We make small components for toy brands on our own lines, and now want a finished toy of our own: a tracked bump-and-go robot for children of four and up. Switched on and set down, it drives off with lights and sound. When it meets a wall or a corner it finds its own way out. It should look like a robot on tracks, with a head and arms that a child can pose.

Children will hold the running wheels, lean on the head and pull the arms, and none of that may break it. It runs indoors, on smooth dry floors and thin play mats. Parents replace the cells, which must be standard ones from any shop. Our line staff assemble it with hand tools, and returned toys must open again as far as the drive.

| Need | Target or limit |
|---|---|
| Volume | 100,000 a year |
| Size | at most 200 wide, 170 deep, 255 mm high |
| Mass with cells | at most 500 g |
| Supply | 4.5 V, 2.1 W on average |
| Play on one set of cells | 3 h |
| Speed | 0.15 to 0.30 m/s |
| Leaving a wall or corner | within 3 s, unaided |
| Wheels held while running | no damage |
| Play mat | climbs on to one 2 mm thick |
| Arms | 60° below level to 80° above, stay where put |
| Head | turns 40° each way, stays where put |
| Pull on head, arm or hand | 90 N |
| Lean on the head | 70 N |
| Thumb on a track side or control | 30 N |
| Twist against the end of arm or head travel | 2 N m |
| Safety | EN 71-1, IEC 62115; cells reached only with a tool |

## Design

**Getting away from a wall**

The wall decides the layout, so I start there. Two motors, a bump switch and a reversing circuit would do it. But the supply gives 2.1 W, and one small motor at 0.3 A already takes 1.35 W of that. A second one, even at half that current, adds 0.7 W. Real tracks lose too. They steer by driving one side against the other, which again takes a second motor or a reversing gear, and a 500 g toy on tracks 100 mm long scrubs with about 0.6 × 4.9 N × 100/4 = 74 mN m at every turn.

So the tracks are relief on the body, and the toy stands on a driven turret under its nose and two idlers at the rear. The turret's axis is 79.5 mm ahead of the idlers, which are 77 mm apart. An upright shaft runs down the turret's axis and turns the wheel axle through a pinion and a crown gear. While the wheels roll, the shaft's motion goes into the axle. When they are blocked, it swings the turret instead, and the toy leaves on a new heading. There is no sensor, and no wire enters the turret, which can therefore turn without end.

One wheel has a TPE tyre and the other is bare polypropylene. With about 1.25 N on each and friction of 0.8 and 0.25 assumed, the difference at 13.5 mm gives 0.55 × 1.25 × 13.5 = 9 mN m to walk the turret round. Its greased thrust ring resists with about 0.15 × 2.5 N × 4 mm = 1.5 mN m. The price is off-centre thrust, so the toy may run in a curve. The brief sets no heading.

**Gearing, and a child's hand on the wheels**

Wheels 22 mm across at 0.21 m/s turn at 180 rpm. A 130-size motor does about 8,000 rpm under load, so I need 44:1. Four stages give it: 10:24, 12:36, 14:36 and 10:24, module 0.5, which is 44.4. At 1 mN m from the motor and 60% efficiency, the upright shaft gets 1 × 18.5 × 0.6 = 11 mN m and the axle 27 mN m. That is 2.4 N at the tread, against rolling resistance of a few tenths.

A held wheel is the hard case. The motor's stall torque of 4.5 mN m becomes 50 mN m on the shaft, or 20 N on the last pinion's teeth at 2.5 mm radius. I put a three-armed ratchet clutch inside the last upright gear, set to slip at 22 mN m, which brings that to 9 N. Moulding tolerance may spread the slip from about 15 to 30 mN m, so the worst tooth load is nearer 12 N. The clutch ratchets one way only, so the motor's polarity is fixed by its wiring. A fuse opens if the motor itself jams.

The gears, the clutch and the turret's upper half are acetal, because most of them are also bearings. The turret's journal is 6.2 mm across. A steady ring 36.8 mm across runs 0.1 mm under the gearbox plate and limits cocking. Two domes under the floor, 45.5 mm out and 2.2 mm clear, stop the toy leaning beyond about 4° while the wheels point ahead, and 3° while they point sideways. At 0.7 mm they would stop it at about 1°, before a lean lifts the tyre far, but they would catch on a play mat.

**Cells and current**

Three hours at 0.46 A is 1.4 Ah. Three AAA cells hold about 1 Ah, or 2.2 h. Three C cells side by side need 79 mm, and behind the turret the floor has only 65 mm. Three AA cells fit a bay of 57 × 44.4 mm. Its door has one captive screw. Lips in front of each contact let a cell's pip through but stop its flat end, so a reversed cell closes no circuit.

A 3 A slide switch breaks the plus lead. The motor runs whenever it is on, through a fuse on the one board that also drives the speaker and eight lamps: two eyes, two hands and two in each track side. Power leads are 1.0 mm across and lamp leads 0.8. Those of the eyes and hands climb through the open waist, with slack for the neck and shoulders, and forks hold the leads that cross the chassis.

**Shells that trap the joints**

I split head, torso and base in one upright plane through ears and shoulders. A left-and-right split would put a seam down the face. With mine, the neck and both shoulder journals lie in the parting and are trapped when the back goes on, and every screw that closes those shells is behind. The arms split level, with their screws underneath.

At 100,000 a year all plastic pieces are injection moulded, the shells in ABS with 1.8 mm walls (2.0 on the head). That asks for draft of 0.6 to 1.5° and cored screw bosses, and it is why the treads are stepped: each half must leave its mould fore or aft. Lit pieces are clear green ABS, and trims are moulded and sprayed silver. The turret shaft and axle are cold-headed steel, because heading forms their collar, head and square without cutting. The cell contacts are stamped.

Neck and shoulders share one joint: a 16 mm journal, a 22 mm flange and a greased O-ring, 14 × 2, squeezed by 0.25 mm. I estimate 45 mN m of friction; an arm of about 20 g asks at most 0.2 N × 60 mm = 12 mN m.

**Where a child's strength goes**

- *Pull on the head.* The neck's floor is 2.6 mm thick. 90 N round an 8 mm radius is 1.8 N/mm, and 7 mm of lever gives about 11 MPa. The torso's bearing plate is the thin spot. If each half takes 45 N, 17 mm from the rear wall, a root of 34 × 2.1 mm sees about 30 MPa, against roughly 40 for ABS.
- *Pull on a hand.* 90 N × 42 mm bends the shoulder journal, a tube of 16 mm outside and 10.8 inside, to 12 MPa.
- *Lean on the head.* The turret carries 59% of 70 N. With its share of the weight that is 44 N, or 1.4 MPa on the sleeve's foot.
- *Twist at the stops.* 2 N m is 154 N on a shoulder lug and 138 N on the neck's, 16 to 20 MPa on their faces.
- *Thumb on the switch.* 30 N reaches the strap that holds the switch down, and bends it to 26 MPa.

**Building and opening it**

Drive, cell contacts, speaker, switch and board all go on the floor, which is a working chassis before it meets the body. It goes up into the base's front half. The torso front is screwed to the waist, head and arms are laid in, and the lamp leads are plugged in while everything is in sight. Then the backs go on. To reach the drive, take off both backs, unplug the lamp leads and lower the floor.

**Against the brief**

- Volume: every process suits 100,000 a year, but the hours of hand assembly have yet to be worked out.
- Size: met, 172 × 148 × 228 mm against 200 × 170 × 255.
- Mass: 450 g by estimate; to be weighed.
- Supply: not shown. The current budget gives 4.5 V × 0.46 A = 2.07 W against 2.1 W, so the average has to be measured. With every lamp lit and a note sounding it peaks at 0.64 A.
- Three hours: to be tested; 1.4 Ah is close to what an alkaline AA gives at this drain.
- Speed: met by calculation at 4.5 V, 0.21 m/s against 0.15 to 0.30. It falls with the voltage, so run-down cells are to be tested.
- Leaving a wall or corner: to be tested. At the 2.2 mm that the mat asks, the domes let the toy lean by up to about 4°, and the tyre must still grip.
- Wheels held: to be tested, for the clutch's slip spread and wear. Whether the last pinion's teeth bear 12 N on a crown face 1.4 mm wide must be worked out first.
- Mat: to be tested, and doubtful. The turret and the domes clear 2.2 mm. The wheels grip for only (0.8 + 0.25) × 1.25 N = 1.3 N of push, and a dome only 0.7 mm up would meet the edge first at a slant, ride up 1.3 mm and lift the tyre beside it, which gives most of that. Square on, a hard edge of 2 mm asks the drive wheels for friction of 6.3/9 = 0.7, and theirs averages 0.53. If they stick there, the turret may turn the toy away. The idlers are doubtful too: they carry 1.8 N, and square on they need 1.8 × 5.3/6 = 1.6 N to roll up the same edge. Both times the toy counts on its run and on the mat's give. So before release the tyre needs friction of at least 2 × 0.7 − 0.25 = 1.15, which also raises the grip for pushing the idlers to 1.75 N, or the wheels must be larger. Either way, a trial must show that the turret holds its heading under such a push, because a grippier tyre also turns it harder.
- Arm and head travel: met, 70° down, 90° up, and 45° each way, against 60°, 80° and 40°. Holding a pose: to be tested.
- Pulls, lean, thumb and twist: to be tested, the torso's neck plate first.
- Safety: missed as long as the turret can wind in hair. The door needs a tool, which is met. The rest of EN 71-1 and IEC 62115 is to be tested.
- Hand assembly and opening: met, if a small hand press for the knurled fits and a soldering iron count as hand tools, which I have yet to ask you; screws hold all the shells, and nothing on the way to the drive is glued.

Besides the mat, two weaknesses remain. The turret has no seal, so hair and fluff can reach the axle. That hair may be a child's, lying beside the running toy, and winding it in would hurt, so before release the turret must get guards that keep hair off the axle, tried with a tress of hair. Lips on its cover can't do that: the wheels already run 0.5 mm from the edges of their openings, the axle's end play takes up to 0.35 mm of this, and a hair is about 0.1 mm thick or less. A collar inside each hollow wheel would shield the hub, but the cover closes over the fitted wheels, and a collar on it would strike their rims. So the collar has to go on to the axle before its wheel, and how the turret then holds it has to be worked out. And the clutch slips only when the motor drives it, so a toy that is pressed down and pushed forward by hand turns its gears and motor unprotected. The tooth load of a hard push is still to be worked out; if it is too high, the clutch must slip both ways.

The model does not yet have the changes due before release: its turret has no hair guards, and nothing is changed yet for the mat.

design.py (build123d, millimetres) builds the pieces and their assembly, and ends with product, the parts list, where each made piece names the folder of its shop programs. Part 1 of 4:

FILE: design.py
"""Tracked bump-and-go toy robot. It faces -y, its left side is +x, and its shells part at y = 0."""

import math
from bisect import bisect
from functools import cache
from itertools import accumulate

from build123d import *


FRONT, BACK = -1, 1
LEFT, RIGHT = 1, -1
UPPER, LOWER = 1, -1
BOTH = (1, -1)

# Mouldings
WALL = 1.8
INNER_WALL = 1.6  # gearbox, turret, cell bay
RIB = 1.4
DRAFT = 1.0
DEEP_DRAFT = 0.6  # base halves, long bosses and bores
PLAY = 0.2
CEMENT = 0.05
RELIEF_TAPER = 30

# Lamps: 5 mm and 3 mm LEDs
LARGE_LAMP, SMALL_LAMP, LAMP_LEGS, LAMP_PITCH = (5, 8.6), (3, 5.16), 4, 2.5
LAMP_SOCKET_D, LAMP_SEAT_D = 7.6, 5.1

# Thread-forming screws and their bosses
SCREW = (2.3, 8, 4.4, 1.9)  # thread, length, head across and high
PILOT_D, PILOT_DEPTH, CLEAR_D = 1.8, 7.5, 2.5
BOSS_D, WELL_D, WELL_TUBE_D = 4.8, 4.9, 7.3
NEST, WELL_FLOOR = 1.0, 2.8  # a boss nests in the other half; the screw head bears this far from the parting

# Base. Side profiles are (distance from the parting, height); "arc" marks the middle of an arc.
BASE_Z, POD_TOP = 3.5, 73
POD_IN, POD_OUT = 31, 62
TREADS = {  # first nose, pitch along and down, riser along and down, number of steps
    FRONT: ((4.5, 72.7), (12.2, 5.2), (1.4, 3.1), 6),
    BACK: ((7, 71.6), (11.5, 5.45), (2.4, 2.9), 5),
}
POD_END = {
    FRONT: [(76.6, 40.6), (79.4, 36.6), (80.8, 30.5), (79.8, 24.6), (77.2, 23.6), (75.6, 16), (72.6, 14.6), (68.6, 8.2), (61, 4.2)],
    BACK: [(62, 45), (65, 40), (66.4, 33), (65.8, 29), (64.2, 28), (62.2, 17), (59, 15.5), (57, 8.3), (51, 4.1)],
}
TREAD_GROOVES, TREAD_GROOVE_W, TREAD_GROOVE_DEEP, TREAD_BACKING_W = (36, 57), 0.9, 0.4, 2.6
CLEAT_WIDE, CLEAT_NARROW, CLEAT_H = 17, 10, 0.9
DECK = {
    FRONT: [(0, 52), (40, 41), (60, 27), (67, 12), (66.5, 8.6), (61, 4.2), (0, BASE_Z)],
    BACK: [(0, 52), (40, 42), (53, 37.5), (54.5, 23), (57, 22), (56.4, 8.3), (51, 4.1), (0, BASE_Z)],
}
FENDER = [(0, 50.2), (24, 49.8), (45, 44.4, "arc"), (62, 30), (60, 20), (0, 19)]
FENDER_X = (12, 21)
NOSE_RING = [(0, 32.2), (64, 31.4), (74.5, 21, "arc"), (65, 10.6), (0, 9.8)]
NOSE_RING_X = (12.8, 22.4)
SHIELD_TOP, SHIELD_FOOT = (43, 50), (57, 33.5)
NOSE = [(0, 48), (25, 47.5), (44, 43.5), (51.5, 38.5), (56.6, 33.4), (61, 31), (65.5, 18.5), (71, 17.6), (71.4, 15), (65.5, 9.6), (0, 8.8)]
HUMP = [(0, 57.4), SHIELD_TOP, SHIELD_FOOT, (56, 28), (0, 27)]
HUMP_HALF, HUMP_CHAMFER = 14.8, (5.5, 3.2)
SHIELD_HALF, SHIELD_LONG, SHIELD_H = 8.7, 16, 1.3
GRILLE_BAR = [(54, 34.2), (61.5, 33.2), (68.8, 20.6), (63.5, 19.6), (60.5, 30)]
GRILLE_X, GRILLE_BAR_W = (-9, -3, 3, 9), 2.4
TAIL = [(0, 51.2), (18, 50.8), (50, 44), (55.5, 31), (57.5, 30.5), (58, 24), (50, 23), (0, 22.4)]
TAIL_HALF, TAIL_DOME_Z, TAIL_DOME_R = 20.4, 40, 10
SKIRT = {FRONT: [(0, 76), (17.3, 75.6), (27.6, 46.6), (26, 42), (0, 41.6)], BACK: [(0, 76), (12.6, 75.6), (19, 46.6), (18, 42), (0, 41.6)]}
WAIST_TOP = 85.4
WAIST = {FRONT: [(0, WAIST_TOP), (24, 84.9), (19, 62), (0, 61.7)], BACK: [(0, WAIST_TOP), (16.5, 85), (12.8, 62), (0, 61.7)]}
WAIST_Z, WAIST_HALF, WAIST_LEAN, SKIRT_LEAN = 68.5, 18, 0.22, -0.14  # the narrowest place, and how the sides lean from it
DRUM = {
    FRONT: [(0, 83.3), (24.3, 83), (30, 70, "arc"), (25, 57.3), (27.6, 55), (27.4, 52), (0, 51.7)],
    BACK: [(0, 83.3), (16.5, 83), (22, 70, "arc"), (17.4, 56), (0, 55.7)],
}
DRUM_HALF = 11.3
HIP_Z, HIP_R, HIP_TIP, HIP_RING = 66, 6, 25.5, (7.2, 20.2)  # the ring's radius and outer face
STUB_HALF, STUB_DEEP, STUB_LIP = 14, {FRONT: 12, BACK: 10}, 3  # the flanged stub that the torso grips
STUB_FLANGE_Z = (87.25, 89.4)
RISER_TOP, RISER_WALL, WAIST_SCREWS_X, WAIST_SCREW_Z = 101, 2.2, (7.5, -7.5), 95.5  # the stub's front half runs on, and is screwed to the chest
BASE_SCREWS = [(s * x, z) for x, z in ((53.2, 12.4), (46, 66), (22.7, 47.5)) for s in BOTH]
BASE_PILOTS = (10, 14.2, 8.5)  # how deep each pair's bosses are cored
TUNNEL_W, TUNNEL_TOP, TUNNEL_RUN = 2.6, (10, 13.2), (11.5, 67)  # no pin cores the long lower bosses, so they are channels open underneath
LUG_X, LUG_W, LUG_Z = 44.8, 4.6, (9.1, 16.5)  # the floor is screwed up against four lugs
LUG_TIP, LUG_SCREW = {FRONT: 52.5, BACK: 39.5}, {FRONT: 55.5, BACK: 46.8}  # from the parting

# Side panels: (y, z)
PANEL = [(0, 68), (-8.5, 66), (-67, 42.2), (-73, 36.5, "arc"), (-74.8, 28), (-70.5, 15.5, "arc"), (-58, 9.2), (0, 8.5),
         (44, 9.1), (56.5, 15.5, "arc"), (61, 28), (58.8, 38, "arc"), (52, 43.6), (7, 66)]
PANEL_FACE, PANEL_BACK, PANEL_WALL, PANEL_PLAY = 61.3, 57.9, 1.4, 0.25
ROAD_WHEELS, ROAD_WHEEL_R, ROAD_WHEEL_H = ((-55.5, 26.5), (42.5, 26.8)), 16.4, 2.4
SPROCKET, SPROCKET_R, SPROCKET_TEETH = (0.5, 52.5), 9.6, 12
ROAD_WHEEL_HOLES, HUB_HOLES, ENGRAVED = (12.6, 12), (3.4, 6), 0.7  # circle radius and count; depth
LOUVRE_BOX, LOUVRES, LOUVRE_PITCH, LOUVRE_Z = (-35.5, 23.5, 16, 37.5), 8, 4.9, 21.8
PANEL_RIVETS = ((-30, LOUVRE_Z), (18.5, LOUVRE_Z), (-29.8, 49), (23.6, 49.5))
PANEL_TEETH, PANEL_TOOTH_PITCH, PANEL_TEETH_Z = 13, 3.9, 12.8
PANEL_SEAMS = (((-41, 50.8), (-35.3, 38.8)), ((32.3, 50.8), (26, 40.4)))
PANEL_TABS = [(-77.2, -73.6, 27, 33), (60, 62.9, 30, 34.5), (-3, 3, 66.2, 69.9), (-52, -40, 6.6, 10.2), (26, 38, 6.6, 10.2)]
PANEL_LAMP_X = 53.6
PANEL_PROP_Z, PANEL_PROP_W, PANEL_PROP_TIP, PANEL_FEET_Y = 54.3, 8, {FRONT: 30, BACK: 24}, (-30, 18)

# Torso, about the shoulder axis. Rows: height, half width, depth and fullness in front, depth and fullness behind.
SHOULDER_Z = 123
TORSO_ROWS = [(-41, 22.4, 27.6, 3.2, 23, 3.6), (-32, 27.4, 32, 3, 26.8, 3.6), (-24, 30.8, 35, 2.8, 29.2, 3.6), (-13, 33, 36.4, 2.6, 31.5, 3.6),
              (-3, 33.3, 34.2, 2.6, 32, 3.6), (7, 33.3, 27.6, 2.7, 30.4, 3.5), (13, 33, 20.4, 2.9, 26.2, 3.4), (17, 32, 13, 3, 19.5, 3.2),
              (19.2, 30.6, 6.8, 3, 10.5, 3.1), (20, 29.4, 2, 3, 2, 3)]
TORSO_FOOT = WAIST_TOP - SHOULDER_Z
SOCKET_R, SOCKET_X = 17.6, 35
COLLAR_OUT = [(0, -19), (8, -17.3), (14.6, -12), (21, -3), (25.5, 6.5), (28.3, 15), (29.6, 26)]  # half outlines, (x, z)
COLLAR_IN = [(0, -15.2), (7, -13.6), (12.6, -8.6), (18, -0.6), (22.2, 8), (24.8, 16), (26, 28)]
LAPEL = [(15.8, -2.6), (24.4, 8), (27.4, 25), (20, 25), (13.2, 8.2)]
BACK_STRAP = [(25.4, 28), (29.2, 28), (29, 13), (26.6, 2), (21, 2), (21, 9), (25, 17)]
COLLAR_H, LAPEL_H, BAND_T = 2.2, 1.1, 1.2
BADGE = [(8.2, 7), (-8.2, 7), (-12, -3.3), (0, -10.8, "arc"), (12, -3.3)]
BAND_EDGE = [(7, 12.5), (16.5, -11), (20.5, -39)]  # where the chest band ends at the sides
BAND_ARCH = [(-17, -40), (0, -25.6, "arc"), (17, -40)]
BAND_FIELD, BAND_FIELD_H = [(21.4, -5), (21.4, -12.9), (20.7, -24.9), (17.2, -39)], 0.35  # the band's middle, between its two creases
SCOOP_FLOOR = [(23.6, -45), (33, -20), (60, -20), (60, -45)]
BLISTER_Z, BLISTER_R, BLISTER_H = -37, 28, 1.6  # in the scoop
BAND_RIM, BAND_RIM_H = [(0, -23), (9.5, -21), (17.4, -14.6), (24, -4.6), (27.6, 5), (29.4, 15), (30.4, 27)], 0.7
BAND_PEGS, BADGE_PEGS, PEG_D, PEG_HOLE_D = ((-18, -22), (18, -22)), ((-4.5, 0), (4.5, 0)), 2.2, 2.5
PACK = [(12, 10.4), (34.5, 9), (36.5, -12), (42.3, -13.6), (39.6, -33.4), (12, -34.2)]
PACK_HALF = 23.6
TANK_X, TANK_Y, TANK_R, TANK_Z = 16.6, 37.5, 7.2, (-12.5, 7.5)
YOKE_Z, YOKE_R, YOKE_Y, YOKE_TAPER = 9, 9.6, 32.5, 12
HOSE_X, HOSE_BEND_R, HOSE_TURN, HOSE_Z, HOSE_BEAD_R, HOSE_BEADS = 2.6, 6, 115, (-5.5, 0.5), 1.9, (3, 6)  # beads on the straight and round the bend
VALVE_Z, VALVE_HALF = -9, (4.4, 2.8)
GUSSETS_X, GUSSET_H = (WAIST_SCREWS_X[0], STUB_HALF + STUB_LIP + 1.1), 8  # on the torso's floor
TORSO_SCREWS = [(s * x, z) for x, z in ((26.6, -21), (24.6, 14.6)) for s in BOTH]
TORSO_PILOTS, WAIST_PILOT = (18.8, 12.8), 28  # from the parting

# The spigot of neck and shoulders, measured inward from its shoulder
SPIGOT_R, SPIGOT_BORE_R, SPIGOT_LONG = 8, 5.4, 13.8
SPIGOT_FLANGE_R, SPIGOT_FLANGE = 11, (2.4, 5.4)
RING_BORE, RING_CORD, RING_AT, RING_GROOVE_W, RING_SQUEEZE = 14, 2, 11.1, 2.6, 0.25  # the ring is fitted with silicone grease
SPIGOT_SHOULDER_X, SPIGOT_SHOULDER_Z = SOCKET_X + PLAY, 13.6
NECK_TURN, NECK_LUG_R = 45, (12.9, 16)  # each way, and the radii between which its stops bear
ARM_DOWN = 70  # from level
ARM_UP, ARM_LUG, ARM_LUG_R = 90, 60, (11.5, 14.5)  # from level, the lug's arc, and the radii between which its stops bear
ARM_POSE = {LEFT: 8, RIGHT: 8}  # below level

# Head, about the ear axis
EAR_Z = 185
HEAD_HALF, HEAD_TOP, HEAD_BOTTOM, HEAD_WALL = 36.8, 43, -32.6, 2.0
HEAD_SHAPE = {FRONT: (41.2, -4, 3.9, 2.25), BACK: (42, 1, 2.7, 2.5)}  # depth, where it is deepest, fullness below and above
HEAD_PLAN_N, HEAD_CROWN_N, HEAD_CHIN_N = 3, 3.3, 4.8  # fullness from above, and from the front at crown and chin
EAR_COLLAR_R, EAR_COLLAR_X, EAR_R, EAR_TIP_R, EAR_TIP_X = 19.4, 40.6, 16.8, 11.6, 49.8
EAR_FLUTES, FLUTE_HALF, FLUTE_DEEP = 4, (2.4, 1.1), 0.9
EAR_FLANGE_R, EAR_FLANGE_X = 17.8, (37.9, 39.2)
GROOVES_X, GROOVE_END, GROOVE_R, GROOVE_DEEP = (-20, 0, 20), 21.5, 3.2, 1
EYE_X, EYE_Z, EYE_R = 20.6, 4, 11.3
SMILE = [(-23, -5), (-23, -13.2), (0, -20.8, "arc"), (23, -13.2), (23, -5), (16.8, -5), (16.8, -9.6), (0, -14.4, "arc"), (-16.8, -9.6), (-16.8, -5)]
EYE_LAMP_Y = -26.4
BROW_PATH = [(0, 25.4), (10, 25.2), (19, 24.2), (26.5, 21.5), (31.2, 17), (34, 12), (35.9, 6.4)]  # (x, z) on the face
BROW_W, BROW_H, BROW_TILT, BROW_PEG_X = 8.4, 2.5, 52, 13
CHEEK = {  # the jaw guard: depth, then x and z from and to
    FRONT: [(-1, (23, 36.3, -28.9, -9)), (13, (23.5, 36, -28.6, -11.5)), (27.6, (28.4, 34.2, -26.6, -20.6))],
    BACK: [(-1, (23, 36.3, -28.9, -9)), (5, (23.2, 36.1, -28.7, -10)), (20, (24, 30, -24, -14))],
}
NAPE_OUT = [(0, 1), (7, -0.4), (13, -4.4), (18.4, -13), (21, -27)]
NAPE_IN = [(0, -6.6), (5.4, -7.8), (10, -11.6), (14, -18.5), (16.4, -29)]
HEAD_SCREWS = [(0, 37.3), (36.2, 0), (-36.2, 0)]
HEAD_PILOTS = (15.5, 17.6, 17.6)
JAW_SLOT, EAR_SEAM = (3.4, 2.2), 0.35
NECK_R, NECK_FLOOR = 17, 2.6
NECK_PLATE, NECK_PLATE_Z = (17.6, 19.4), (-28.2, -25.6)
NECK_RIB_X, NECK_RIB_H = (12.6, 14.4), 3.9

# Arms, about the shoulder axis. Rows: distance forward, inner and outer x, half height, fullness.
FOREARM_ROWS = [(-13.6, 66, 80, 2, 3), (-12.8, 64.2, 81.8, 7.2, 3.6), (-10.8, 62.9, 83.2, 10.6, 4.2), (-7, 62.2, 84.2, 12.2, 4.6),
                (2, 62, 84.8, 12.8, 4.8),
                (14, 62.7, 85.2, 12.4, 4.8), (26, 64.4, 85.4, 10.8, 4.8), (39, 66.6, 85.4, 8.4, 4.8)]
CUFF, WRIST, WRIST_X = 32.8, 35.6, 75.8
SHOULDER_CAP = [(SPIGOT_SHOULDER_X + 0.3, 16.4), (43.5, 15.4, "arc"), (49.4, 11.6), (49.8, 12.6), (51.4, 12.6), (52.4, 8.8), (66, 8.8)]  # (x, radius)
DISC_AT, DISC_R = (73.5, -1.6, 12.2), 6.2  # x, forward, height of its seat
OVAL_AT, OVAL_HALF, OVAL_TILT = (74.8, 17.6, 11.3), (6.6, 11.6), 6
OVAL_H, OVAL_BEVEL, OVAL_GROOVES, OVAL_GROOVE_PITCH = (0.9, 2.7), 1.7, 3, 4.5
OVAL_PEGS = ((0, -3), (0, 6))
ARM_SCREWS = [(56.5, 0), (75, -15.4)]
ARM_PILOTS = (7.3, 9.8)
MITTEN_ROWS = [(WRIST + PLAY, 67.4, 84.2, 7.4, 6.8), (40, 67, 84.8, 7.4, 6.2), (46, 66.4, 85.8, 6.6, 5.3), (53, 66.9, 86, 5.4, 5.1),
               (57.2, 68.9, 84.8, 4.2, 4.6), (59.4, 71.8, 82.4, 2.7, 3.2), (60.3, 75.2, 79.2, 0.9, 1.1)]  # forward, x from and to, height above and below
MITTEN_CORE = [(20, 69.2, 82.4, 5, 5), (32, 69.4, 82.2, 4.8, 4.8), (46, 69.9, 82, 4.5, 3.6), (53, 70.6, 81.8, 3.5, 3.3), (56.4, 72.4, 81.4, 2.5, 2.6),
               (58.2, 75, 80.2, 1.2, 1.4)]
MITTEN_CUFF = [(36.1, -0.3), (36.7, 0.6), (39.4, 0.7), (40.6, -1)]  # forward, and how far it stands out
THUMB, THUMB_R = ((70, -40.6), (63.4, -49.4)), 3.2
THUMB_THICK = 4.2  # no core reaches into the thumb, so it is flattened
MITTEN_NECK, MITTEN_FLANGE = (7.6, 6.1), (31.9, 33.5)
HAND_LAMP = 29.8

# Floor and cell bay
FLOOR_Z, FLOOR_TOP = 4, 5.8
FLOOR_HALF, FLOOR_END = 50, {FRONT: 60, BACK: 50.6}
FLOOR_RIB_TOP, TURRET_GAP, NOSE_GAP = 12.5, 1.2, 20
SKID_X, SKID_R, SKID_CLEAR = 45.5, 3.5, 2.2  # domes beside the turret, which clear a play mat of 2 and stop a lean at 3 to 4 degrees
FLOOR_SCREWS, FLOOR_SCREW_Z = [(s * LUG_X, side * LUG_SCREW[side]) for side in BOTH for s in BOTH], LUG_Z[0] - WALL
CELL_D, CELL_LONG = 14.3, 50.3  # IEC LR6 (AA); the bay takes 14.5 x 50.5
CELL_PITCH, CELL_Z = 14.7, 13.2
CELLS_Y = [7.7 + k * CELL_PITCH for k in range(3)]
BAY_HALF, BAY_Y, BAY_ROOF = 28.5, (0.2, 44.6), 20.7
SIGN_X, SIGN, SIGN_DEEP = 19, (6, 1.2), 0.3  # the signs of the cells' poles, which IEC 62115 asks for
DOOR_HALF, DOOR_Y, DOOR_T, DOOR_SCREW = 29.9, (-1.4, 46.4), 1.6, (0, -5.8)
DOOR_CUP = (6, 7.6)  # the sunk screw's seat and the cup's top
CAPTIVE_LONG, CAPTIVE_NECK, CAPTIVE_HOLE_D = 12, (1.6, 7), 1.9  # the door's screw: its thread is cut through the door once, and its neck stays there
DOOR_TABS_X, DOOR_TAB_W = (-9, 9), 8
CONTACT_T, CONTACT_W, CONTACT_Z, CONTACT_LINK, DIMPLE = 0.38, 8.4, (5.9, 20.6), 3, (2.4, 0.7)  # the dimple's top and height
SLOT_Z, SLOT_DEEP, SLOT_MOUTH, SLOT_LIP = 9.2, 0.85, 6.5, 0.9  # the lips hold each plate's edges, and let only a cell's pip reach the dimple
TANG_W, SINGLE_TANG, BRIDGE_TANG, FOLD_R = 3.4, 27, 24.6, 0.3  # the tangs' tops in the flat
SPRING_D, SPRING_WIRE, SPRING_FREE, SPRING_COILS = 5, 0.5, 8.5, 4
PIP_X = BAY_HALF - CONTACT_T - DIMPLE[1]
SPRING_FITTED = BAY_HALF - CONTACT_T + PIP_X - CELL_LONG
IDLER_X, IDLER_Y, IDLER_R, IDLER_W, IDLER_PIN, IDLER_KEEPER_X = 38.5, 42, 8, 4.4, 12, 34.2
SPEAKER_AT, SPEAKER_D, SPEAKER_H, STRAP_HALF = (-34.6, -19.8), 27, 7, 18
PAD_D, PAD_T, PAD_SQUEEZE = 10, 2, 0.65
SWITCH_AT, SWITCH_Z, SWITCH_PITCH, SWITCH_TRAVEL, OVERTRAVEL = (35, -37.5), 12.5, 19.2, 2.2, 0.5
SWITCH_CASE, SWITCH_PINS, SWITCH_PIN = (6.7, 12.7, 6.4), (-4.7, 0, 4.7), (1.3, 0.8, 5)  # SS-12D10
BOARD_AT, BOARD_SIZE, BOARD_T = (34.5, 9, 25.5), (28, 50), 1.6
BOARD_HOLES, BOARD_HOLE_D, BOARD_CORNER = ((-10, -21), (10, 21)), 2.7, 1
SOCKETS = {  # JST PH, 2 poles: where each stands on the board. The lamps' five lie behind the parting, in the open while the back is off.
    "supply": (8.5, -20), "motor": (0.5, 21), "speaker": (-8.5, -13), "left pod": (8.5, 7),
    "right pod": (-8.5, 16), "eyes": (-8.5, -2), "left hand": (8.5, -2), "right hand": (-8.5, 7),
}
SOCKET_PITCH, PLUG_TOP = 2, 8
DOOR_TOP, BAY_TOP = FLOOR_Z + DOOR_T, BAY_ROOF + INNER_WALL
BOARD_SCREWS = [(BOARD_AT[0] + x, BOARD_AT[1] + y) for x, y in BOARD_HOLES]
BOARD_RESTS = [(BOARD_AT[0] - x, BOARD_AT[1] + y * 1.1) for x, y in BOARD_HOLES]
STRAP_SCREWS = [(SPEAKER_AT[0], SPEAKER_AT[1] + s * STRAP_HALF) for s in BOTH]
SWITCH_SCREWS = [(SWITCH_AT[0], SWITCH_AT[1] + s * SWITCH_PITCH / 2) for s in BOTH]
STRAP_Z, SWITCH_TOP = FLOOR_TOP + SPEAKER_H + PAD_T - PAD_SQUEEZE, SWITCH_Z + SWITCH_CASE[2]
SINGLE_CONTACTS = [(LEFT, CELLS_Y[2]), (RIGHT, CELLS_Y[0])]  # plus, minus
BRIDGE_CONTACTS = [(LEFT, CELLS_Y[0] + CELL_PITCH / 2), (RIGHT, CELLS_Y[1] + CELL_PITCH / 2)]
PLUS_ENDS = (LEFT, RIGHT, LEFT)  # the side that each cell's plus points to
CONTACT_R, TANG_HOLE = 0.5, ((0, SINGLE_TANG - 1.7), 1.2)
FOLD = (BAY_TOP - FOLD_R, BAY_TOP - FOLD_R + math.pi / 2 * (FOLD_R + CONTACT_T / 2))  # where a tang's bend starts and ends in the flat
LEVER_W, LEVER_LONG, KNOB_GRIP, KNOB_TOP = 3.9, 5, (4, 3.6), 5.9
SOUND_HOLE_D, SOUND_HOLES = 3, ((4.8, 6), (9.6, 12))
SPEAKER_TAGS = [(10, -3), (10, 3)]

# Drive
MODULE, PRESSURE_ANGLE, BACKLASH = 0.5, 20, 0.1
PINION_TEETH, CROWN_TEETH, SECOND_TEETH, THIRD_TEETH, WHEEL_TEETH = 10, 24, 12, 14, 36
SHIFT = 0.3  # on the pinions, and taken off the spur wheels
TOOTH_HEIGHTS = {PINION_TEETH: (1.25, 0.8), SECOND_TEETH: (1.35, 0.85), THIRD_TEETH: (1.35, 0.9), WHEEL_TEETH: (1.25, 1.1)}  # root and tip, in modules
RATIO = (CROWN_TEETH / PINION_TEETH) ** 2 * WHEEL_TEETH / SECOND_TEETH * WHEEL_TEETH / THIRD_TEETH
SHAFT_D, RUNNING, PRESS = 2, 0.15, 0.06  # what is pressed on sits on a knurl, which isn't drawn
RUNNING_D, SLIP_D, PRESSED_D = SHAFT_D + RUNNING, SHAFT_D + 0.1, SHAFT_D - PRESS
END_WALL, STEP_CONE = 1, 0.4  # a pressed hub is closed, and stops on its shaft's end; the length of a shaft's step
PINION_LONG, CROWN_ROOT, CROWN_DISC, CROWN_FACE = 4.5, 3.2, 1.2, 1.4
CROWN_TIP, CROWN_LAND = 2.2, 0.26  # how near the teeth come to the pinion's axis, and their least land
TURRET_Y, TURRET_R, TURRET_Z, TURRET_CHAMFER = -37.5, 22, (2.2, 24.3), 0.8
TURRET_SCREWS = [(0, -14.5), (0, 14.5)]
JOURNAL_D, JOURNAL_PLAY, JOURNAL_Z, SLEEVE_D = 6.2, 0.12, (21.55, 28.1), 9.4  # greased; the sleeve's foot carries the toy
STEADY_R, STEADY_GAP, PLATE_R = (17, 18.4), 0.1, 21  # a greased ring that meets the gearbox's plate when the turret cocks by 0.4 degrees
WHEEL_R, WHEEL_X, WHEEL_W = 11, 11, 5.4
TYRE_SEAT_R, TYRE_STRETCH, TYRE_SQUASH, TYRE_KEY = 9, 0.15, 0.05, (1.6, 0.5)
TYRE_BORE_R = TYRE_SEAT_R - TYRE_STRETCH
TYRE_R = math.sqrt((WHEEL_R + TYRE_SQUASH) ** 2 - TYRE_SEAT_R ** 2 + TYRE_BORE_R ** 2)  # as moulded; fitted and loaded it rolls on WHEEL_R
AXLE_Z, AXLE_BEARING_X = WHEEL_R, (8.4, 10.2)
AXLE_D, AXLE_COLLAR, AXLE_HALF = 2.5, (4, 1), WHEEL_X + WHEEL_W - END_WALL  # the crown stops on the collar
SPUR_Y = TURRET_Y + MODULE * (THIRD_TEETH + WHEEL_TEETH) / 2
CROWN_Y = SPUR_Y + MODULE * (SECOND_TEETH + WHEEL_TEETH) / 2
CASE_Z, CASE_HALF, GEAR_SEAT_Z, MOTOR_Z = 24.7, 12, 29.4, 36.8
MOTOR_Y, MOTOR_CAN, MOTOR_NOSE_D, MOTOR_BELL_D, MOTOR_SHAFT = 2, (20.1, 15.1, 25), 6.15, 10, 9.5  # size 130, as the FA-130
MOTOR_END_ROOM, MOTOR_FLAT_ROOM, CRUSH_X = 0.6, 0.3, (4, 7)  # for a can over its size; crush ribs on its flat and its end take up the rest
CASE_CLOSING, CASE_MOUNTS = [(15, -33), (-15, 18)], [(15, -15.4), (-15, -15.4), (15, 18)]
SHAFT_Z, GEAR_PIN_Z, GEAR_PIN = (14.4, 37.8), 26.4, 12
SHAFT_TIP_D = 1.6  # only the tip is knurled, so it passes through every bearing
SHAFT_HEAD_D, SHAFT_HEAD_H, SHAFT_SQUARE, SHAFT_FLATS, SHAFT_LEAD = 3.5, 0.8, 2.2, 2.02, 0.25  # the square under the head drives the foot pinion
FOOT_PINION_Z = SHAFT_Z[0] + SHAFT_HEAD_H + 0.05
MOTOR_RPM, MOTOR_TORQUE, MOTOR_STALL, EFFICIENCY = 8000, 0.001, 0.0045, 0.6
GEAR_Z = GEAR_SEAT_Z + 0.02  # the three upright gears stand on their seats
GEAR_LONG = MOTOR_Z - 0.28 - GEAR_Z
CROWN_Z = MOTOR_Z - CROWN_ROOT - GEAR_Z
GEAR_FACE, GEAR_HUB_D, SPUR_LIFT, SHAFT_WEB_Z, CUP_TOP = 2, 4.4, 0.4, (2.9, 3.9), 6.5  # the spur gear's seat is the highest
CUP_R, NOTCHES, NOTCH_R, NOSE_R, NOSE_CIRCLE_R = 6.6, 18, 0.85, 0.8, 6.15  # the clutch's noses lift by 0.35 from notch to notch
CLUTCH_ARMS, CLUTCH_ARM_R, CLUTCH_ARM_T, CLUTCH_ARM_H, CLUTCH_SPAN, CLUTCH_STUB_D = 3, 5.3, 1.2, 3, 90, 3.6
CLUTCH_ROOT_R = 0.6  # where each arm leaves its spoke
CLUTCH_Z, CLUTCH_SLIP = GEAR_Z + SHAFT_WEB_Z[1] + 0.1, 0.022  # N m: twice the rated torque, under half the motor's stall
CROWN_R = MODULE * CROWN_TEETH / 2 + CROWN_FACE
TURRET_BOSS_Z = FOOT_PINION_Z + PINION_LONG + PLAY
AXLE_CROWN_LONG = AXLE_BEARING_X[0] - 0.05 - CROWN_ROOT  # its hub takes the thrust of the teeth
WHEEL_PLAY = 0.35  # between each wheel's hub and its bearing
WHEEL_HUB = AXLE_BEARING_X[1] + WHEEL_PLAY - WHEEL_X
WHEEL_WEB = 1.6
TYRE_Z = (1, 4.4)
HOOD_TOP, MOTOR_REAR = MOTOR_Z + MOTOR_CAN[1] / 2 + MOTOR_FLAT_ROOM, MOTOR_Y + MOTOR_CAN[2]
CASE_REAR, HOOD_Y = MOTOR_REAR + MOTOR_END_ROOM + INNER_WALL, CROWN_Y + 2.2
MOTOR_TAG_X, MOTOR_TAG_BACK, MOTOR_TAG_LONG, LEAD_SLOT_X = 5, 2.5, 1.6, (6.6, 8.4)  # the tags stand out of the end bell's lower flat
FORK_PRONG, FORK_GAP, FORK_H = (2.4, 1.4), 1.1, 4.5  # forks that hold the leads clear of the turret and the seams
CASE_FORKS, ROOF_FORKS = [(-7, -19), (7, -19)], [(-14, 41), (14, 41)]
POWER_WIRE_D, LAMP_WIRE_D = 1.0, 0.8  # 26 and 30 AWG


# ---------------------------------------------------------------- Forms that the pieces are built from

def slope(degrees):
    return math.tan(math.radians(degrees))


def facing(side):
    """The parting plane, looking into the front or the back half: (x, z) on it, depth along its normal."""
    return Plane(origin=(0, 0, 0), x_dir=(-side, 0, 0), z_dir=(0, side, 0))


def flank(side):
    """The centre plane with (distance from the parting, z) on it."""
    return Plane(origin=(0, 0, 0), x_dir=(0, side, 0), z_dir=(side, 0, 0))


def level(way, z=0):
    """A level plane with (x, y) on it, looking up or down; looking down, y is reversed."""
    return Plane(origin=(0, 0, z), x_dir=(1, 0, 0), z_dir=(0, 0, way))


def oblong(x0, x1, y0, y1):
    (x0, x1), (y0, y1) = sorted((x0, x1)), sorted((y0, y1))
    return [(x0, y0), (x1, y0), (x1, y1), (x0, y1)]


def mirrored(half):
    return [(-x, z) for x, z in half[:0:-1]] + list(half)


def paired(sizes):
    return [size for size in sizes for _ in BOTH]


def inset(points, by, open_end=False):
    """The outline moved inward."""
    flat = [Vector(*p[:2]) for p in points]
    sides = list(zip(flat, flat[1:] + flat[:1]))
    turn = math.copysign(1, sum(a.cross(b).Z for a, b in sides))
    normals = [Vector(a.Y - b.Y, b.X - a.X).normalized() * turn for a, b in sides]
    moves = [by] * (len(points) - 1) + [0 if open_end else by]
    out = []
    for k, p in enumerate(flat):
        m, n, a, b = normals[k - 1], normals[k], moves[k - 1], moves[k]
        det = m.cross(n).Z
        q = p + (n * b if abs(det) < 1e-6 else Vector(a * n.Y - b * m.Y, b * m.X - a * n.X) / det)
        out.append((q.X, q.Y, *points[k][2:]))
    return out


def outline(plane, points, height=0, smooth=False):
    """A closed wire of lines and arcs, or one smooth curve closed by a line."""
    spots = [plane.from_local_coords((p[0], p[1], height)) for p in points]
    if smooth:
        return Wire([Edge.make_spline(spots), Edge.make_line(spots[-1], spots[0])])
    edges, count = [], len(points)
    for k in (k for k in range(count) if len(points[k]) == 2):
        if len(points[(k + 1) % count]) == 3:
            edges.append(Edge.make_three_point_arc(spots[k], spots[(k + 1) % count], spots[(k + 2) % count]))
        else:
            edges.append(Edge.make_line(spots[k], spots[(k + 1) % count]))
    return Wire(edges)


def faceted(near, far):
    """The flat-sided solid between two polygons."""
    sides = [(near[k - 1], near[k], far[k], far[k - 1]) for k in range(len(near))]
    return Solid(Shell([Face(Wire.make_polygon(p)) for p in (near, far, *sides)])).fix()


def prism(plane, points, start, end, draft=0, smooth=False):
    """The outline at start, drawn along the plane's normal to end. It widens by the draft, or narrows if that is negative."""
    if not draft:
        return Solid.extrude(Face(outline(plane, points, start, smooth)), plane.z_dir * (end - start))
    grown = inset(points, -abs(end - start) * slope(draft))
    if smooth or any(len(p) == 3 for p in points):
        return Solid.make_loft([outline(plane, points, start, smooth), outline(plane, grown, end, smooth)], ruled=True)
    return faceted(*([plane.from_local_coords((*p, h)) for p in ring] for ring, h in ((points, start), (grown, end))))


def brick(x0, x1, y0, y1, z0, z1, draft=0):
    return prism(Plane.XY, oblong(x0, x1, y0, y1), z0, z1, draft)


def rod(plane, at, d, start, end, draft=0):
    """A round pin or hole along the plane's normal, d across at start; draft as for a prism."""
    long = abs(end - start)
    foot = Plane(plane.from_local_coords((*at, start)), x_dir=plane.x_dir, z_dir=plane.z_dir * (end - start))
    return Solid.make_cone(d / 2, d / 2 + long * slope(draft), long, foot) if draft else Solid.make_cylinder(d / 2, long, foot)


def turned(points, origin=(0, 0, 0), axis=(0, 0, 1), seam=(1, 0, 0)):
    """A solid of revolution from (place along the axis, radius)."""
    plane = Plane(origin=origin, x_dir=axis, z_dir=Vector(axis).cross(Vector(seam)))
    return Solid.revolve(Face(outline(plane, points)), 360, Axis(origin, axis))


def beyond(plane, depth=0):
    """All that lies past that depth from the plane."""
    return prism(plane, oblong(-300, 300, -300, 300), depth, 300)


def block(side, profile, x0, x1, wall=0, lean=0, about=0):
    """A side profile drawn across from x0 to x1, its flanks drafted from the parting; with wall, the room inside it.
    lean: how much the flanks spread per mm above the height about."""
    x0, x1 = min(x0, x1) + wall, max(x0, x1) - wall
    drawn = prism(flank(side), inset(profile, wall, True) if wall else profile, -90, 90)
    low, high = min(p[1] for p in profile) - 1, max(p[1] for p in profile) + 1
    far = max(p[0] for p in profile) + 1

    def end(d):
        spread = [(lean * (z - about) - d * slope(DEEP_DRAFT), z) for z in (low, high)]
        return [Vector(x0 - s, side * d, z) for s, z in spread] + [Vector(x1 + s, side * d, z) for s, z in spread[::-1]]
    return (drawn & faceted(end(min(p[0] for p in profile) - 1), end(far))).solid()


def arch(place, a0, a1, apex, depth, n0, n1, past=1):
    """One section of a sculpted half: from a0 over the apex to a1, with fullness n0 and n1 on either side and draft at both feet."""
    fine, steps = [], 200
    for k in range(steps + 1):
        t = math.pi * k / steps
        foot, n = (a0, n0) if 2 * k < steps else (a1, n1)
        rise = abs(math.sin(t)) ** (2 / n) if 0 < k < steps else 0
        reach = abs(foot - apex) - slope(1.5) * ((depth + past) * rise - past)
        fine.append(place(apex + math.copysign(reach, foot - apex) * abs(math.cos(t)) ** (2 / n), (depth + past) * rise - past))
    run = [0, *accumulate((b - a).length for a, b in zip(fine, fine[1:]))]
    spots = [(bisect(run, s := run[-1] * k / 14) - 1, s) for k in range(1, 14)]
    points = [fine[0], *(fine[i] + (fine[i + 1] - fine[i]) * ((s - run[i]) / (run[i + 1] - run[i])) for i, s in spots), fine[-1]]
    ways = [(place(math.copysign(slope(1.5), a1 - a0), way) - place(0, 0)) * (run[-1] / 14) for way in (1, -1)]
    return Edge.make_spline(points, ways, parameters=list(range(15)), scale=False)


def closed(edge):
    return Wire([edge, Edge.make_line(edge @ 1, edge @ 0)])


def even(rows, count):
    """Rows at even steps, on curves that pass through the given ones and never overshoot them."""
    steps = [math.hypot(b[0] - a[0], max(abs(v - u) for u, v in zip(a[1:], b[1:]))) for a, b in zip(rows, rows[1:])]
    rates = [[(v - u) / h for u, v in zip(a, b)] for a, b, h in zip(rows, rows[1:], steps)]
    slopes = [rates[0], *([2 * p * q / (p + q) if p * q > 0 else 0 for p, q in zip(a, b)] for a, b in zip(rates, rates[1:])), rates[-1]]
    out = []
    for i in range(count):
        s, k = i * sum(steps) / (count - 1), 0
        while k < len(steps) - 1 and s > steps[k]:
            s, k = s - steps[k], k + 1
        t, h = s / steps[k], steps[k]
        out.append([(1 + 2 * t) * (1 - t) ** 2 * a + t * (1 - t) ** 2 * h * p + t * t * (3 - 2 * t) * b + t * t * (t - 1) * h * q
                    for a, b, p, q in zip(rows[k], rows[k + 1], slopes[k], slopes[k + 1])])
    return out


def bosses(plane, spots, deep):
    """What a screw joint adds inside the half that the screws bite into."""
    return [rod(plane, at, BOSS_D, -NEST, deep, DEEP_DRAFT) for at in spots]


def well_tubes(plane, spots, deep):
    """What a screw joint adds inside the half that the screws are put through."""
    return [rod(plane, at, WELL_TUBE_D, -NEST, deep, DEEP_DRAFT) for at in spots]


def wells(plane, spots, deep):
    return [rod(plane, at, WELL_D, WELL_FLOOR, deep, DEEP_DRAFT) for at in spots]


def finish_bosses(plane, spots, depths):
    """Each boss stands proud of the parting, to locate the other half. Its pilot hole cores it down to the wall."""
    add([rod(plane, at, BOSS_D - PLAY, -NEST, 0.5) for at in spots])
    add([rod(plane, at, PILOT_D, -NEST, deep, -DEEP_DRAFT) for at, deep in zip(spots, depths)], mode=Mode.SUBTRACT)


def finish_wells(plane, spots, deep):
    add(wells(plane, spots, deep), mode=Mode.SUBTRACT)
    add([rod(plane, at, BOSS_D, -1, NEST) for at in spots], mode=Mode.SUBTRACT)
    add([rod(plane, at, CLEAR_D, 0, WELL_FLOOR + 1) for at in spots], mode=Mode.SUBTRACT)


def lamp_bore(flange, way):
    """The seat of a 5 mm LED, with a lead-in."""
    r, high = LAMP_SEAT_D / 2, LARGE_LAMP[1] + PLAY
    return turned([(0, 0), (0, r + 0.3), (1, r + 0.3), (1.3, r + 0.06), (high - 2.2, r), (high - 0.8, r - 0.6), (high, r - 1.6), (high, 0)], flange,
                  way, (0, 0, 1))


def other_hand(shape):
    return shape.mirror(Plane.YZ)


# ---------------------------------------------------------------- Base

def tread_steps(side):
    """The nose and the foot of each tread's riser."""
    (d, z), (along, down), (run, rise), count = TREADS[side]
    return [((d + k * along, z - k * down), (d + k * along + run, z - k * down - rise)) for k in range(count)]


def pod_profile(side):
    return [(0, POD_TOP), *(p for step in tread_steps(side) for p in step), *POD_END[side], (0, BASE_Z)]


def stub(side, half, deep, z0, z1, wall=0):
    lift = deep * slope(DRAFT)
    return block(side, [(0, z1), (deep, z1 - lift), (deep, z0 + lift), (0, z0)], -half, half, wall)


@cache
def base_form(side, wall=0):
    """Pods, deck, waist and nose or tail as one solid; with wall, the room inside."""
    with BuildPart() as form:
        add([block(side, pod_profile(side), s * POD_IN, s * POD_OUT, wall) for s in BOTH])
        add(block(side, DECK[side], -POD_IN - 8, POD_IN + 8, wall))
        add(block(side, SKIRT[side], -WAIST_HALF, WAIST_HALF, wall, SKIRT_LEAN, WAIST_Z))
        add(block(side, WAIST[side], -WAIST_HALF, WAIST_HALF, wall, WAIST_LEAN, WAIST_Z))
        add(block(side, DRUM[side], -DRUM_HALF, DRUM_HALF, wall))
        r, middle = HIP_R - wall, HIP_TIP - HIP_R
        hip = [(10, 0), (10, r), (middle, r), (middle + r * 0.6, r * 0.8, "arc"), (middle + r * 0.96, r * 0.28), (middle + r, 0)]
        add([(turned(hip, (0, 0, HIP_Z), (s, 0, 0), (0, -side, 0)) & beyond(facing(side))).solid() for s in BOTH])
        add(stub(side, STUB_HALF, STUB_DEEP[side], WAIST_TOP - 6, STUB_FLANGE_Z[1] - 0.5, wall))
        if side == FRONT:
            add(block(side, NOSE, -18, 18, wall))
            add([block(side, FENDER, s * FENDER_X[0], s * FENDER_X[1], wall) for s in BOTH])
            add([block(side, NOSE_RING, s * NOSE_RING_X[0], s * NOSE_RING_X[1], wall) for s in BOTH])
            add(nose_hump(wall))
        else:
            add(block(side, TAIL, -TAIL_HALF, TAIL_HALF, wall))
            add(rod(facing(side), (0, TAIL_DOME_Z), 2 * (TAIL_DOME_R - wall), 12, TAIL[2][0] - 0.4 - wall, -DRAFT))
    return form.part


def nose_hump(wall):
    ridge = Vector(0, -SHIELD_TOP[0], SHIELD_TOP[1] - HUMP[0][1])
    (across, down), top = HUMP_CHAMFER, HUMP[0][1] - wall * 1.15
    wedge = [(HUMP_HALF - 2 * across, top + down), (HUMP_HALF + across, top - 2 * down), (HUMP_HALF + across, top + down)]
    corners = [[Vector(s * x, 0, z) - ridge * 0.1 for x, z in wedge] for s in BOTH]
    chamfers = [faceted(c, [p + ridge * 1.6 for p in c]) for c in corners]
    return block(FRONT, HUMP, -HUMP_HALF, HUMP_HALF, wall).cut(*chamfers)


def on_slope(side, a, b, x=0):
    """A plane on the stretch of a side profile from a to b: x across, y down the slope, its normal outward."""
    down = Vector(0, side * (b[0] - a[0]), b[1] - a[1]).normalized()
    across = Vector(side, 0, 0)
    return Plane(origin=(x, side * a[0], a[1]), x_dir=across, z_dir=across.cross(down))


def cleats(side):
    """The raised trapezium on each tread."""
    steps, end, out = tread_steps(side), POD_END[side], []
    stretches = [(a[1], b[0], CLEAT_H) for a, b in zip(steps, steps[1:])] + [(steps[-1][1], end[0], CLEAT_H)]
    stretches += [(end[k], end[k + 1], CLEAT_H * 0.8) for k in ((1, 4, 6) if side == FRONT else (1, 4))]
    for a, b, high in stretches:
        long = math.dist(a, b) * 0.72
        for s in BOTH:
            plane = on_slope(side, a, b, s * (POD_IN + POD_OUT) / 2)
            start = -2.5 if high == CLEAT_H else 0.3  # the upper ones grow out of their risers
            shape = [(-CLEAT_WIDE / 2, start), (CLEAT_WIDE / 2, start), (CLEAT_NARROW / 2, long), (-CLEAT_NARROW / 2, long)]
            out.append(prism(plane, shape, -0.2, high, -45))
    return out


def tread_lines(side, deep, wide):
    """Two strips round each track, that reach so deep under its surface."""
    profile = inset(pod_profile(side), deep, True)[:-1]
    strip = [*profile, (profile[-1][0], 2), (90, 2), (90, 76), (0, 76)]
    return [prism(flank(side), strip, s * x - wide / 2, s * x + wide / 2) for x in TREAD_GROOVES for s in BOTH]


def hip_rings(side):
    r, x = HIP_RING
    ring = [(WAIST_HALF - 1, 0), (WAIST_HALF - 1, r), (x - 0.4, r), (x, HIP_R - 0.2), (x, 0)]
    return [(turned(ring, (0, 0, HIP_Z), (s, 0, 0), (0, -side, 0)) & beyond(facing(side))).solid() for s in BOTH]


def tunnels():
    """The hollows of the front half's lower bosses: low under the pilot hole, and high beyond it."""
    runs = ((WALL, TUNNEL_RUN[0] + 1, TUNNEL_TOP[0], TUNNEL_W / 2 + 0.1), (*TUNNEL_RUN, TUNNEL_TOP[1], TUNNEL_W / 2))
    return [brick(x - half, x + half, -near, -far, top, -20, DEEP_DRAFT) for x, _ in BASE_SCREWS[:2] for near, far, top, half in runs]

def tunnel_walls():
    return [prism(facing(FRONT), oblong(x - BOSS_D / 2 + 0.03, x + BOSS_D / 2 - 0.03, BASE_Z, z - 0.9), -NEST, 85, DEEP_DRAFT) for x, z in BASE_SCREWS[:2]]


def base_openings(side):
    """Windows for the side panels, the floor and the turret, and the wire way through the stub: all open toward the parting."""
    end, edge = FLOOR_END[side] + PLAY, FLOOR_HALF + PLAY
    turret = [rod(Plane.XY, (0, TURRET_Y), 2 * (TURRET_R + TURRET_GAP), -20, FLOOR_TOP + 1)] if side == FRONT else []
    floor = [(-edge - end * slope(DEEP_DRAFT), 0), (edge + end * slope(DEEP_DRAFT), 0), (edge, side * end), (-edge, side * end)]
    return [*(prism(Plane.YZ, PANEL, s * (PANEL_BACK - 0.05), s * (POD_OUT + 30)) for s in BOTH),
            prism(Plane.XY, floor, -20, FLOOR_TOP + 0.4), *turret,
            stub(side, STUB_HALF - RISER_WALL, STUB_DEEP[side] - RISER_WALL, WAIST_TOP - 2, WAIST_TOP + 30)]


def panel_backing(side):
    """Ribs behind each side panel's tabs and rim, so that a thumb can't push it in"""
    plane, back = facing(side), PANEL_BACK - PLAY
    y0, y1, z0, z1 = PANEL_TABS[0 if side == FRONT else 1]
    ribs = [((back - RIB, back, 66.6, 76), -1, 20), ((back - RIB, back, z0, z1), min(abs(y0), abs(y1)) - 0.5, 85),
            ((back - PLAY - PANEL_PROP_W, back - PLAY, PANEL_PROP_Z, PANEL_PROP_Z + RIB), PANEL_PROP_TIP[side], 60)]
    return [prism(plane, oblong(s * x0, s * x1, low, high), start, end, DEEP_DRAFT) for (x0, x1, low, high), start, end in ribs for s in BOTH]


def floor_lugs(side):
    """The rear lugs, and a rib beside each, also bear on the idlers' pins"""
    bars = [(LUG_X, LUG_W), *([(IDLER_KEEPER_X, RIB)] if side == BACK else [])]
    return [prism(facing(side), oblong(s * (x - wide / 2), s * (x + wide / 2), *LUG_Z), LUG_TIP[side], 85, DEEP_DRAFT) for x, wide in bars
            for s in BOTH]


def lug_seats(side):
    """The flat under each lug, and its pilot hole"""
    y0, y1, y = side * (LUG_TIP[side] - 1), side * FLOOR_END[side], side * LUG_SCREW[side]
    return [shape for x in (LUG_X, -LUG_X) for shape in (brick(x - LUG_W / 2 - 0.5, x + LUG_W / 2 + 0.5, y0, y1, LUG_Z[0], -20),
                                                         rod(Plane.XY, (x, y), PILOT_D, LUG_Z[0], LUG_Z[1] + 0.5, -DEEP_DRAFT))]


def base_half(side):
    plane, posts = facing(side), bosses if side == FRONT else well_tubes
    with BuildPart() as room:
        add(base_form(side, WALL))
        add(tread_lines(side, WALL + TREAD_GROOVE_DEEP, TREAD_BACKING_W), mode=Mode.SUBTRACT)  # the wall stays whole behind each groove
        add(panel_backing(side) + floor_lugs(side), mode=Mode.SUBTRACT)
        add(posts(plane, BASE_SCREWS[:4], 85) + posts(plane, BASE_SCREWS[4:], DECK[side][1][0]), mode=Mode.SUBTRACT)
        if side == FRONT:
            add(tunnel_walls(), mode=Mode.SUBTRACT)
    with BuildPart() as half:
        add(base_form(side))
        add(hip_rings(side))
        add(stub(side, STUB_HALF + STUB_LIP, STUB_DEEP[side] + STUB_LIP, *STUB_FLANGE_Z))
        if side == FRONT:
            add(stub(side, STUB_HALF, STUB_DEEP[side], STUB_FLANGE_Z[1] - 1, RISER_TOP))
        add(tread_lines(side, TREAD_GROOVE_DEEP, TREAD_GROOVE_W), mode=Mode.SUBTRACT)
        add(cleats(side))
        add(room.part, mode=Mode.SUBTRACT)
        add(base_openings(side), mode=Mode.SUBTRACT)
        add(lug_seats(side), mode=Mode.SUBTRACT)
    return half.part


def shield():
    """The raised tongue on the nose; its upper edge runs on from the hump's top."""
    d, z = SHIELD_TOP
    with BuildPart() as relief:
        with BuildSketch(on_slope(FRONT, SHIELD_TOP, SHIELD_FOOT).offset(-0.3)):
            Ellipse(SHIELD_HALF, SHIELD_LONG)
        extrude(amount=SHIELD_H + 0.3)
        add(block(FRONT, [(d - 1, z), (2 * d, 2 * z - HUMP[0][1]), (2 * d, 0), (d - 1, 0)], -HUMP_HALF, HUMP_HALF), mode=Mode.INTERSECT)
    return relief.part


def make_base_front():
    with BuildPart() as base:
        add(base_half(FRONT))
        add(shield())
        add([block(FRONT, GRILLE_BAR, x - GRILLE_BAR_W / 2 - 0.6, x + GRILLE_BAR_W / 2 + 0.6) for x in GRILLE_X])
        add(tunnels(), mode=Mode.SUBTRACT)
        add([rod(facing(FRONT), (x, WAIST_SCREW_Z), CLEAR_D, 0, STUB_DEEP[FRONT]) for x in WAIST_SCREWS_X], mode=Mode.SUBTRACT)
        finish_bosses(facing(FRONT), BASE_SCREWS, paired(BASE_PILOTS))
    return base.part


def make_base_back():
    plane = facing(BACK)
    with BuildPart() as base:
        add(base_half(BACK))
        with BuildSketch(on_slope(BACK, TAIL[2], TAIL[3]).offset(-0.3)):  # ribs of the tail box
            with Locations((0, 9.2)), GridLocations(4.2, 0, 8, 1):
                Rectangle(2.9, 9)
        extrude(amount=1.2, taper=RELIEF_TAPER)
        with BuildSketch(on_slope(BACK, DECK[BACK][4], DECK[BACK][5]).offset(0.2)):  # flutes of the tail
            with Locations((0, 8)), GridLocations(8.6, 0, 6, 1):
                Rectangle(5.4, 10)
        extrude(amount=-0.9, taper=RELIEF_TAPER, mode=Mode.SUBTRACT)
        add(rod(plane, (0, 27.2), 3.4, TAIL[4][0] - 0.4, 60), mode=Mode.SUBTRACT)
        finish_wells(plane, BASE_SCREWS, 70)
    return base.part


def panel_plane():
    """(y, z) on the left panel's face."""
    return Plane.YZ.offset(PANEL_FACE)


def panel_relief(wall=0):
    """Dummy road wheels, sprocket and louvre box; with wall, their hollow backs."""
    y0, y1, z0, z1 = LOUVRE_BOX
    r, top = ROAD_WHEEL_R - wall, ROAD_WHEEL_H - wall
    wheel = [(-2.6, 0), (-2.6, r), (top - 1, r), (top - 0.3, r - 0.3, "arc"), (top, r - 1), (top, 0)]
    if not wall:
        wheel[0], wheel[1] = (-0.5, 0), (-0.5, r)
    box = [(-0.5 - wall, z0 + wall), (2 - wall, z0 + 0.6 + wall), (2 - wall, 27.5), (0.6 - wall, z1 - wall), (-0.5 - wall, z1 - wall)]
    return [*(turned(wheel, (PANEL_FACE, y, z), (1, 0, 0), (0, 0, 1)) for y, z in ROAD_WHEELS),
            rod(panel_plane(), SPROCKET, 2 * (SPROCKET_R - wall), -0.5 - wall, 2 - wall, -8),
            prism(Plane.XZ.shift_origin((PANEL_FACE, 0, 0)), box, -y1 + wall, -y0 - wall)]


def panel_feet():
    """They stand on the base's lower screw boss and its tube"""
    x, z = BASE_SCREWS[0]
    reach = [(y, x + (BOSS_D if y < 0 else WELL_TUBE_D) / 2 + (abs(y) + NEST) * slope(DEEP_DRAFT) + PANEL_PLAY) for y in PANEL_FEET_Y]
    return [prism(Plane.YZ, oblong(y - 0.6, y + 0.6, z - 3, z + 2.5), tip, PANEL_FACE - 1, DEEP_DRAFT) for y, tip in reach]


def make_left_panel():
    face, deep = panel_plane(), PANEL_BACK - PANEL_FACE
    with BuildPart() as panel:
        add(prism(face, inset(PANEL, PANEL_PLAY), deep, 0, -DRAFT))
        add(prism(face, inset(PANEL, PANEL_PLAY + PANEL_WALL), deep - 1, -PANEL_WALL, -DRAFT), mode=Mode.SUBTRACT)
        add([prism(face, oblong(*tab), deep, deep + PANEL_WALL) for tab in PANEL_TABS])
        add(panel_feet())
        add(panel_relief())
        add(panel_relief(PANEL_WALL + 0.4), mode=Mode.SUBTRACT)
        with BuildSketch(face.offset(ROAD_WHEEL_H)):  # bolt holes, and the groove round each hub
            with Locations(*ROAD_WHEELS):
                Circle(9.5)
                Circle(7.9, mode=Mode.SUBTRACT)
                with PolarLocations(*ROAD_WHEEL_HOLES):
                    Circle(1.8)
                with PolarLocations(*HUB_HOLES):
                    Circle(1.1)
        extrude(amount=-ENGRAVED, taper=RELIEF_TAPER, mode=Mode.SUBTRACT)
        with BuildSketch(face.offset(ROAD_WHEEL_H)):
            with Locations(*ROAD_WHEELS):
                Circle(6.8)
                Circle(5.4, mode=Mode.SUBTRACT)
        extrude(amount=0.6, taper=RELIEF_TAPER)
        with BuildSketch(face):  # sprocket teeth and rivets
            with Locations(SPROCKET), PolarLocations(SPROCKET_R + 1.2, SPROCKET_TEETH):
                Rectangle(4.6, 3)
            with Locations(*PANEL_RIVETS[2:]):
                Circle(2)
        extrude(amount=1.2, taper=RELIEF_TAPER)
        with BuildSketch(face):  # the row of teeth under the louvres, and two plate seams
            with Locations(((LOUVRE_BOX[0] + LOUVRE_BOX[1]) / 2, PANEL_TEETH_Z)), GridLocations(PANEL_TOOTH_PITCH, 0, PANEL_TEETH, 1):
                Rectangle(2.4, 4.4)
            for (y0, z0), (y1, z1) in PANEL_SEAMS:
                Polygon((y0 - 0.6, z0), (y1 - 0.6, z1), (y1 + 0.6, z1), (y0 + 0.6, z0), align=None)
        extrude(amount=0.5, taper=RELIEF_TAPER)
        with BuildSketch(face.offset(2)):
            with Locations(SPROCKET):
                Circle(7.2)
                Circle(4.2, mode=Mode.SUBTRACT)
            with Locations(*PANEL_RIVETS[:2]):
                Circle(1.6)
            with Locations(((LOUVRE_BOX[0] + LOUVRE_BOX[1]) / 2, LOUVRE_Z)), GridLocations(LOUVRE_PITCH, 0, LOUVRES, 1):
                Rectangle(2.8, 9)
        extrude(amount=-ENGRAVED, taper=RELIEF_TAPER, mode=Mode.SUBTRACT)
        add([rod(Plane.YZ, at, LAMP_SOCKET_D, PANEL_LAMP_X + 1, PANEL_FACE + 1, DRAFT) for at in ROAD_WHEELS])  # lamp sockets
        add([lamp_bore((PANEL_LAMP_X, y, z), (1, 0, 0)) for y, z in ROAD_WHEELS], mode=Mode.SUBTRACT)
    return panel.part


def make_right_panel():
    with BuildPart() as panel:
        add(other_hand(make_left_panel()))
    return panel.part


# ---------------------------------------------------------------- Torso, about the shoulder axis

@cache
def torso_form(side, wall=0):
    """One half of the torso's body, reaching 1 past the parting; wall moves its surface inward."""
    middle, top, foot = -10, TORSO_ROWS[-1][0], TORSO_ROWS[0][0]
    column = 2 if side == FRONT else 4
    wide, deep = (max(r[k] for r in TORSO_ROWS) for k in (1, column))
    sections = []
    for row in even(TORSO_ROWS, 26):
        z = row[0] - wall * max(row[0] - middle, 0) / (top - middle)
        inward = wall * (1 + 0.45 * (max(middle - z, 0) / (middle - foot)) ** 2)
        half, depth, n = row[1] * (1 - inward / wide), row[column] * (1 - inward / deep), row[column + 1]
        sections.append(closed(arch(lambda a, d: Vector(a, side * d, z), -half, half, 0, depth, n, n)))
    return Solid.make_loft(sections)


def torso_body(side, wall=0):
    """The same, closed at the waist by a floor that is drafted from the parting."""
    z = TORSO_FOOT + wall
    body = torso_form(side, wall).cut(prism(flank(side), [(-5, z - 5 * slope(DRAFT)), (60, z + 60 * slope(DRAFT)), (60, -50), (-5, -50)], -50, 50))
    return body.cut(waist_scoop(wall)) if side == FRONT else body


def waist_scoop(wall):
    """The arched recess above the waist's drum, with a blister in it."""
    (half, foot), top = BAND_ARCH[-1], BAND_ARCH[1][1]
    r = (half ** 2 + (top - foot) ** 2) / (2 * (top - foot))
    floor = prism(flank(FRONT), [(d - wall, z) for d, z in SCOOP_FLOOR], -30, 30)
    face = on_slope(FRONT, SCOOP_FLOOR[1], SCOOP_FLOOR[0])
    spot = face.from_local_coords((0, (SCOOP_FLOOR[1][1] - BLISTER_Z) / -face.y_dir.Z, BLISTER_H - BLISTER_R))
    blister = Solid.make_sphere(BLISTER_R - wall, Plane(spot, x_dir=(0, 1, 0), z_dir=(1, 0, 0)))
    return (rod(facing(FRONT), (0, top - r), 2 * (r - 0.6 + wall), 15, 45, DRAFT) & floor) - blister


def socket(side, hand, wall=0):
    """The round seat of a shoulder."""
    r, x = SOCKET_R - wall, SOCKET_X - wall
    return turned([(24, 0), (24, r), (x - 1, r), (x - 0.3, r - 0.7), (x, 6), (x, 0)], axis=(hand, 0, 0), seam=(0, -side, 0))


def pack(wall=0):
    """The pack on the back: a box with two tanks, under a round yoke."""
    z0, z1 = TANK_Z
    r = TANK_R - wall
    tank = [(z0 + wall, 0), (z0 + wall + 0.3, r), (z1 - TANK_R, r), (z1 - TANK_R + r * 0.8, r * 0.6, "arc"), (z1 - TANK_R + r * 0.96, r * 0.28),
            (z1 - wall, 0)]
    parts = [block(BACK, PACK, -PACK_HALF - 0.5, PACK_HALF + 0.5, wall),
             rod(facing(BACK), (0, YOKE_Z), 2 * (YOKE_R - wall), PACK[0][0], YOKE_Y - wall, -YOKE_TAPER)]
    for s in BOTH:
        parts.append(turned(tank, (s * TANK_X, TANK_Y, 0), seam=(0, -1, 0)))
        side_view = [(-r + 0.1, z0 + wall + 0.4), (r - 0.1, z0 + wall + 0.4), (r - 0.1, z1 - TANK_R), (0, z1 - wall - 0.1, "arc"),
                     (-r + 0.1, z1 - TANK_R)]
        parts.append(prism(Plane.XZ.shift_origin((s * TANK_X, 0, 0)), side_view, -TANK_Y, -28))
    return parts
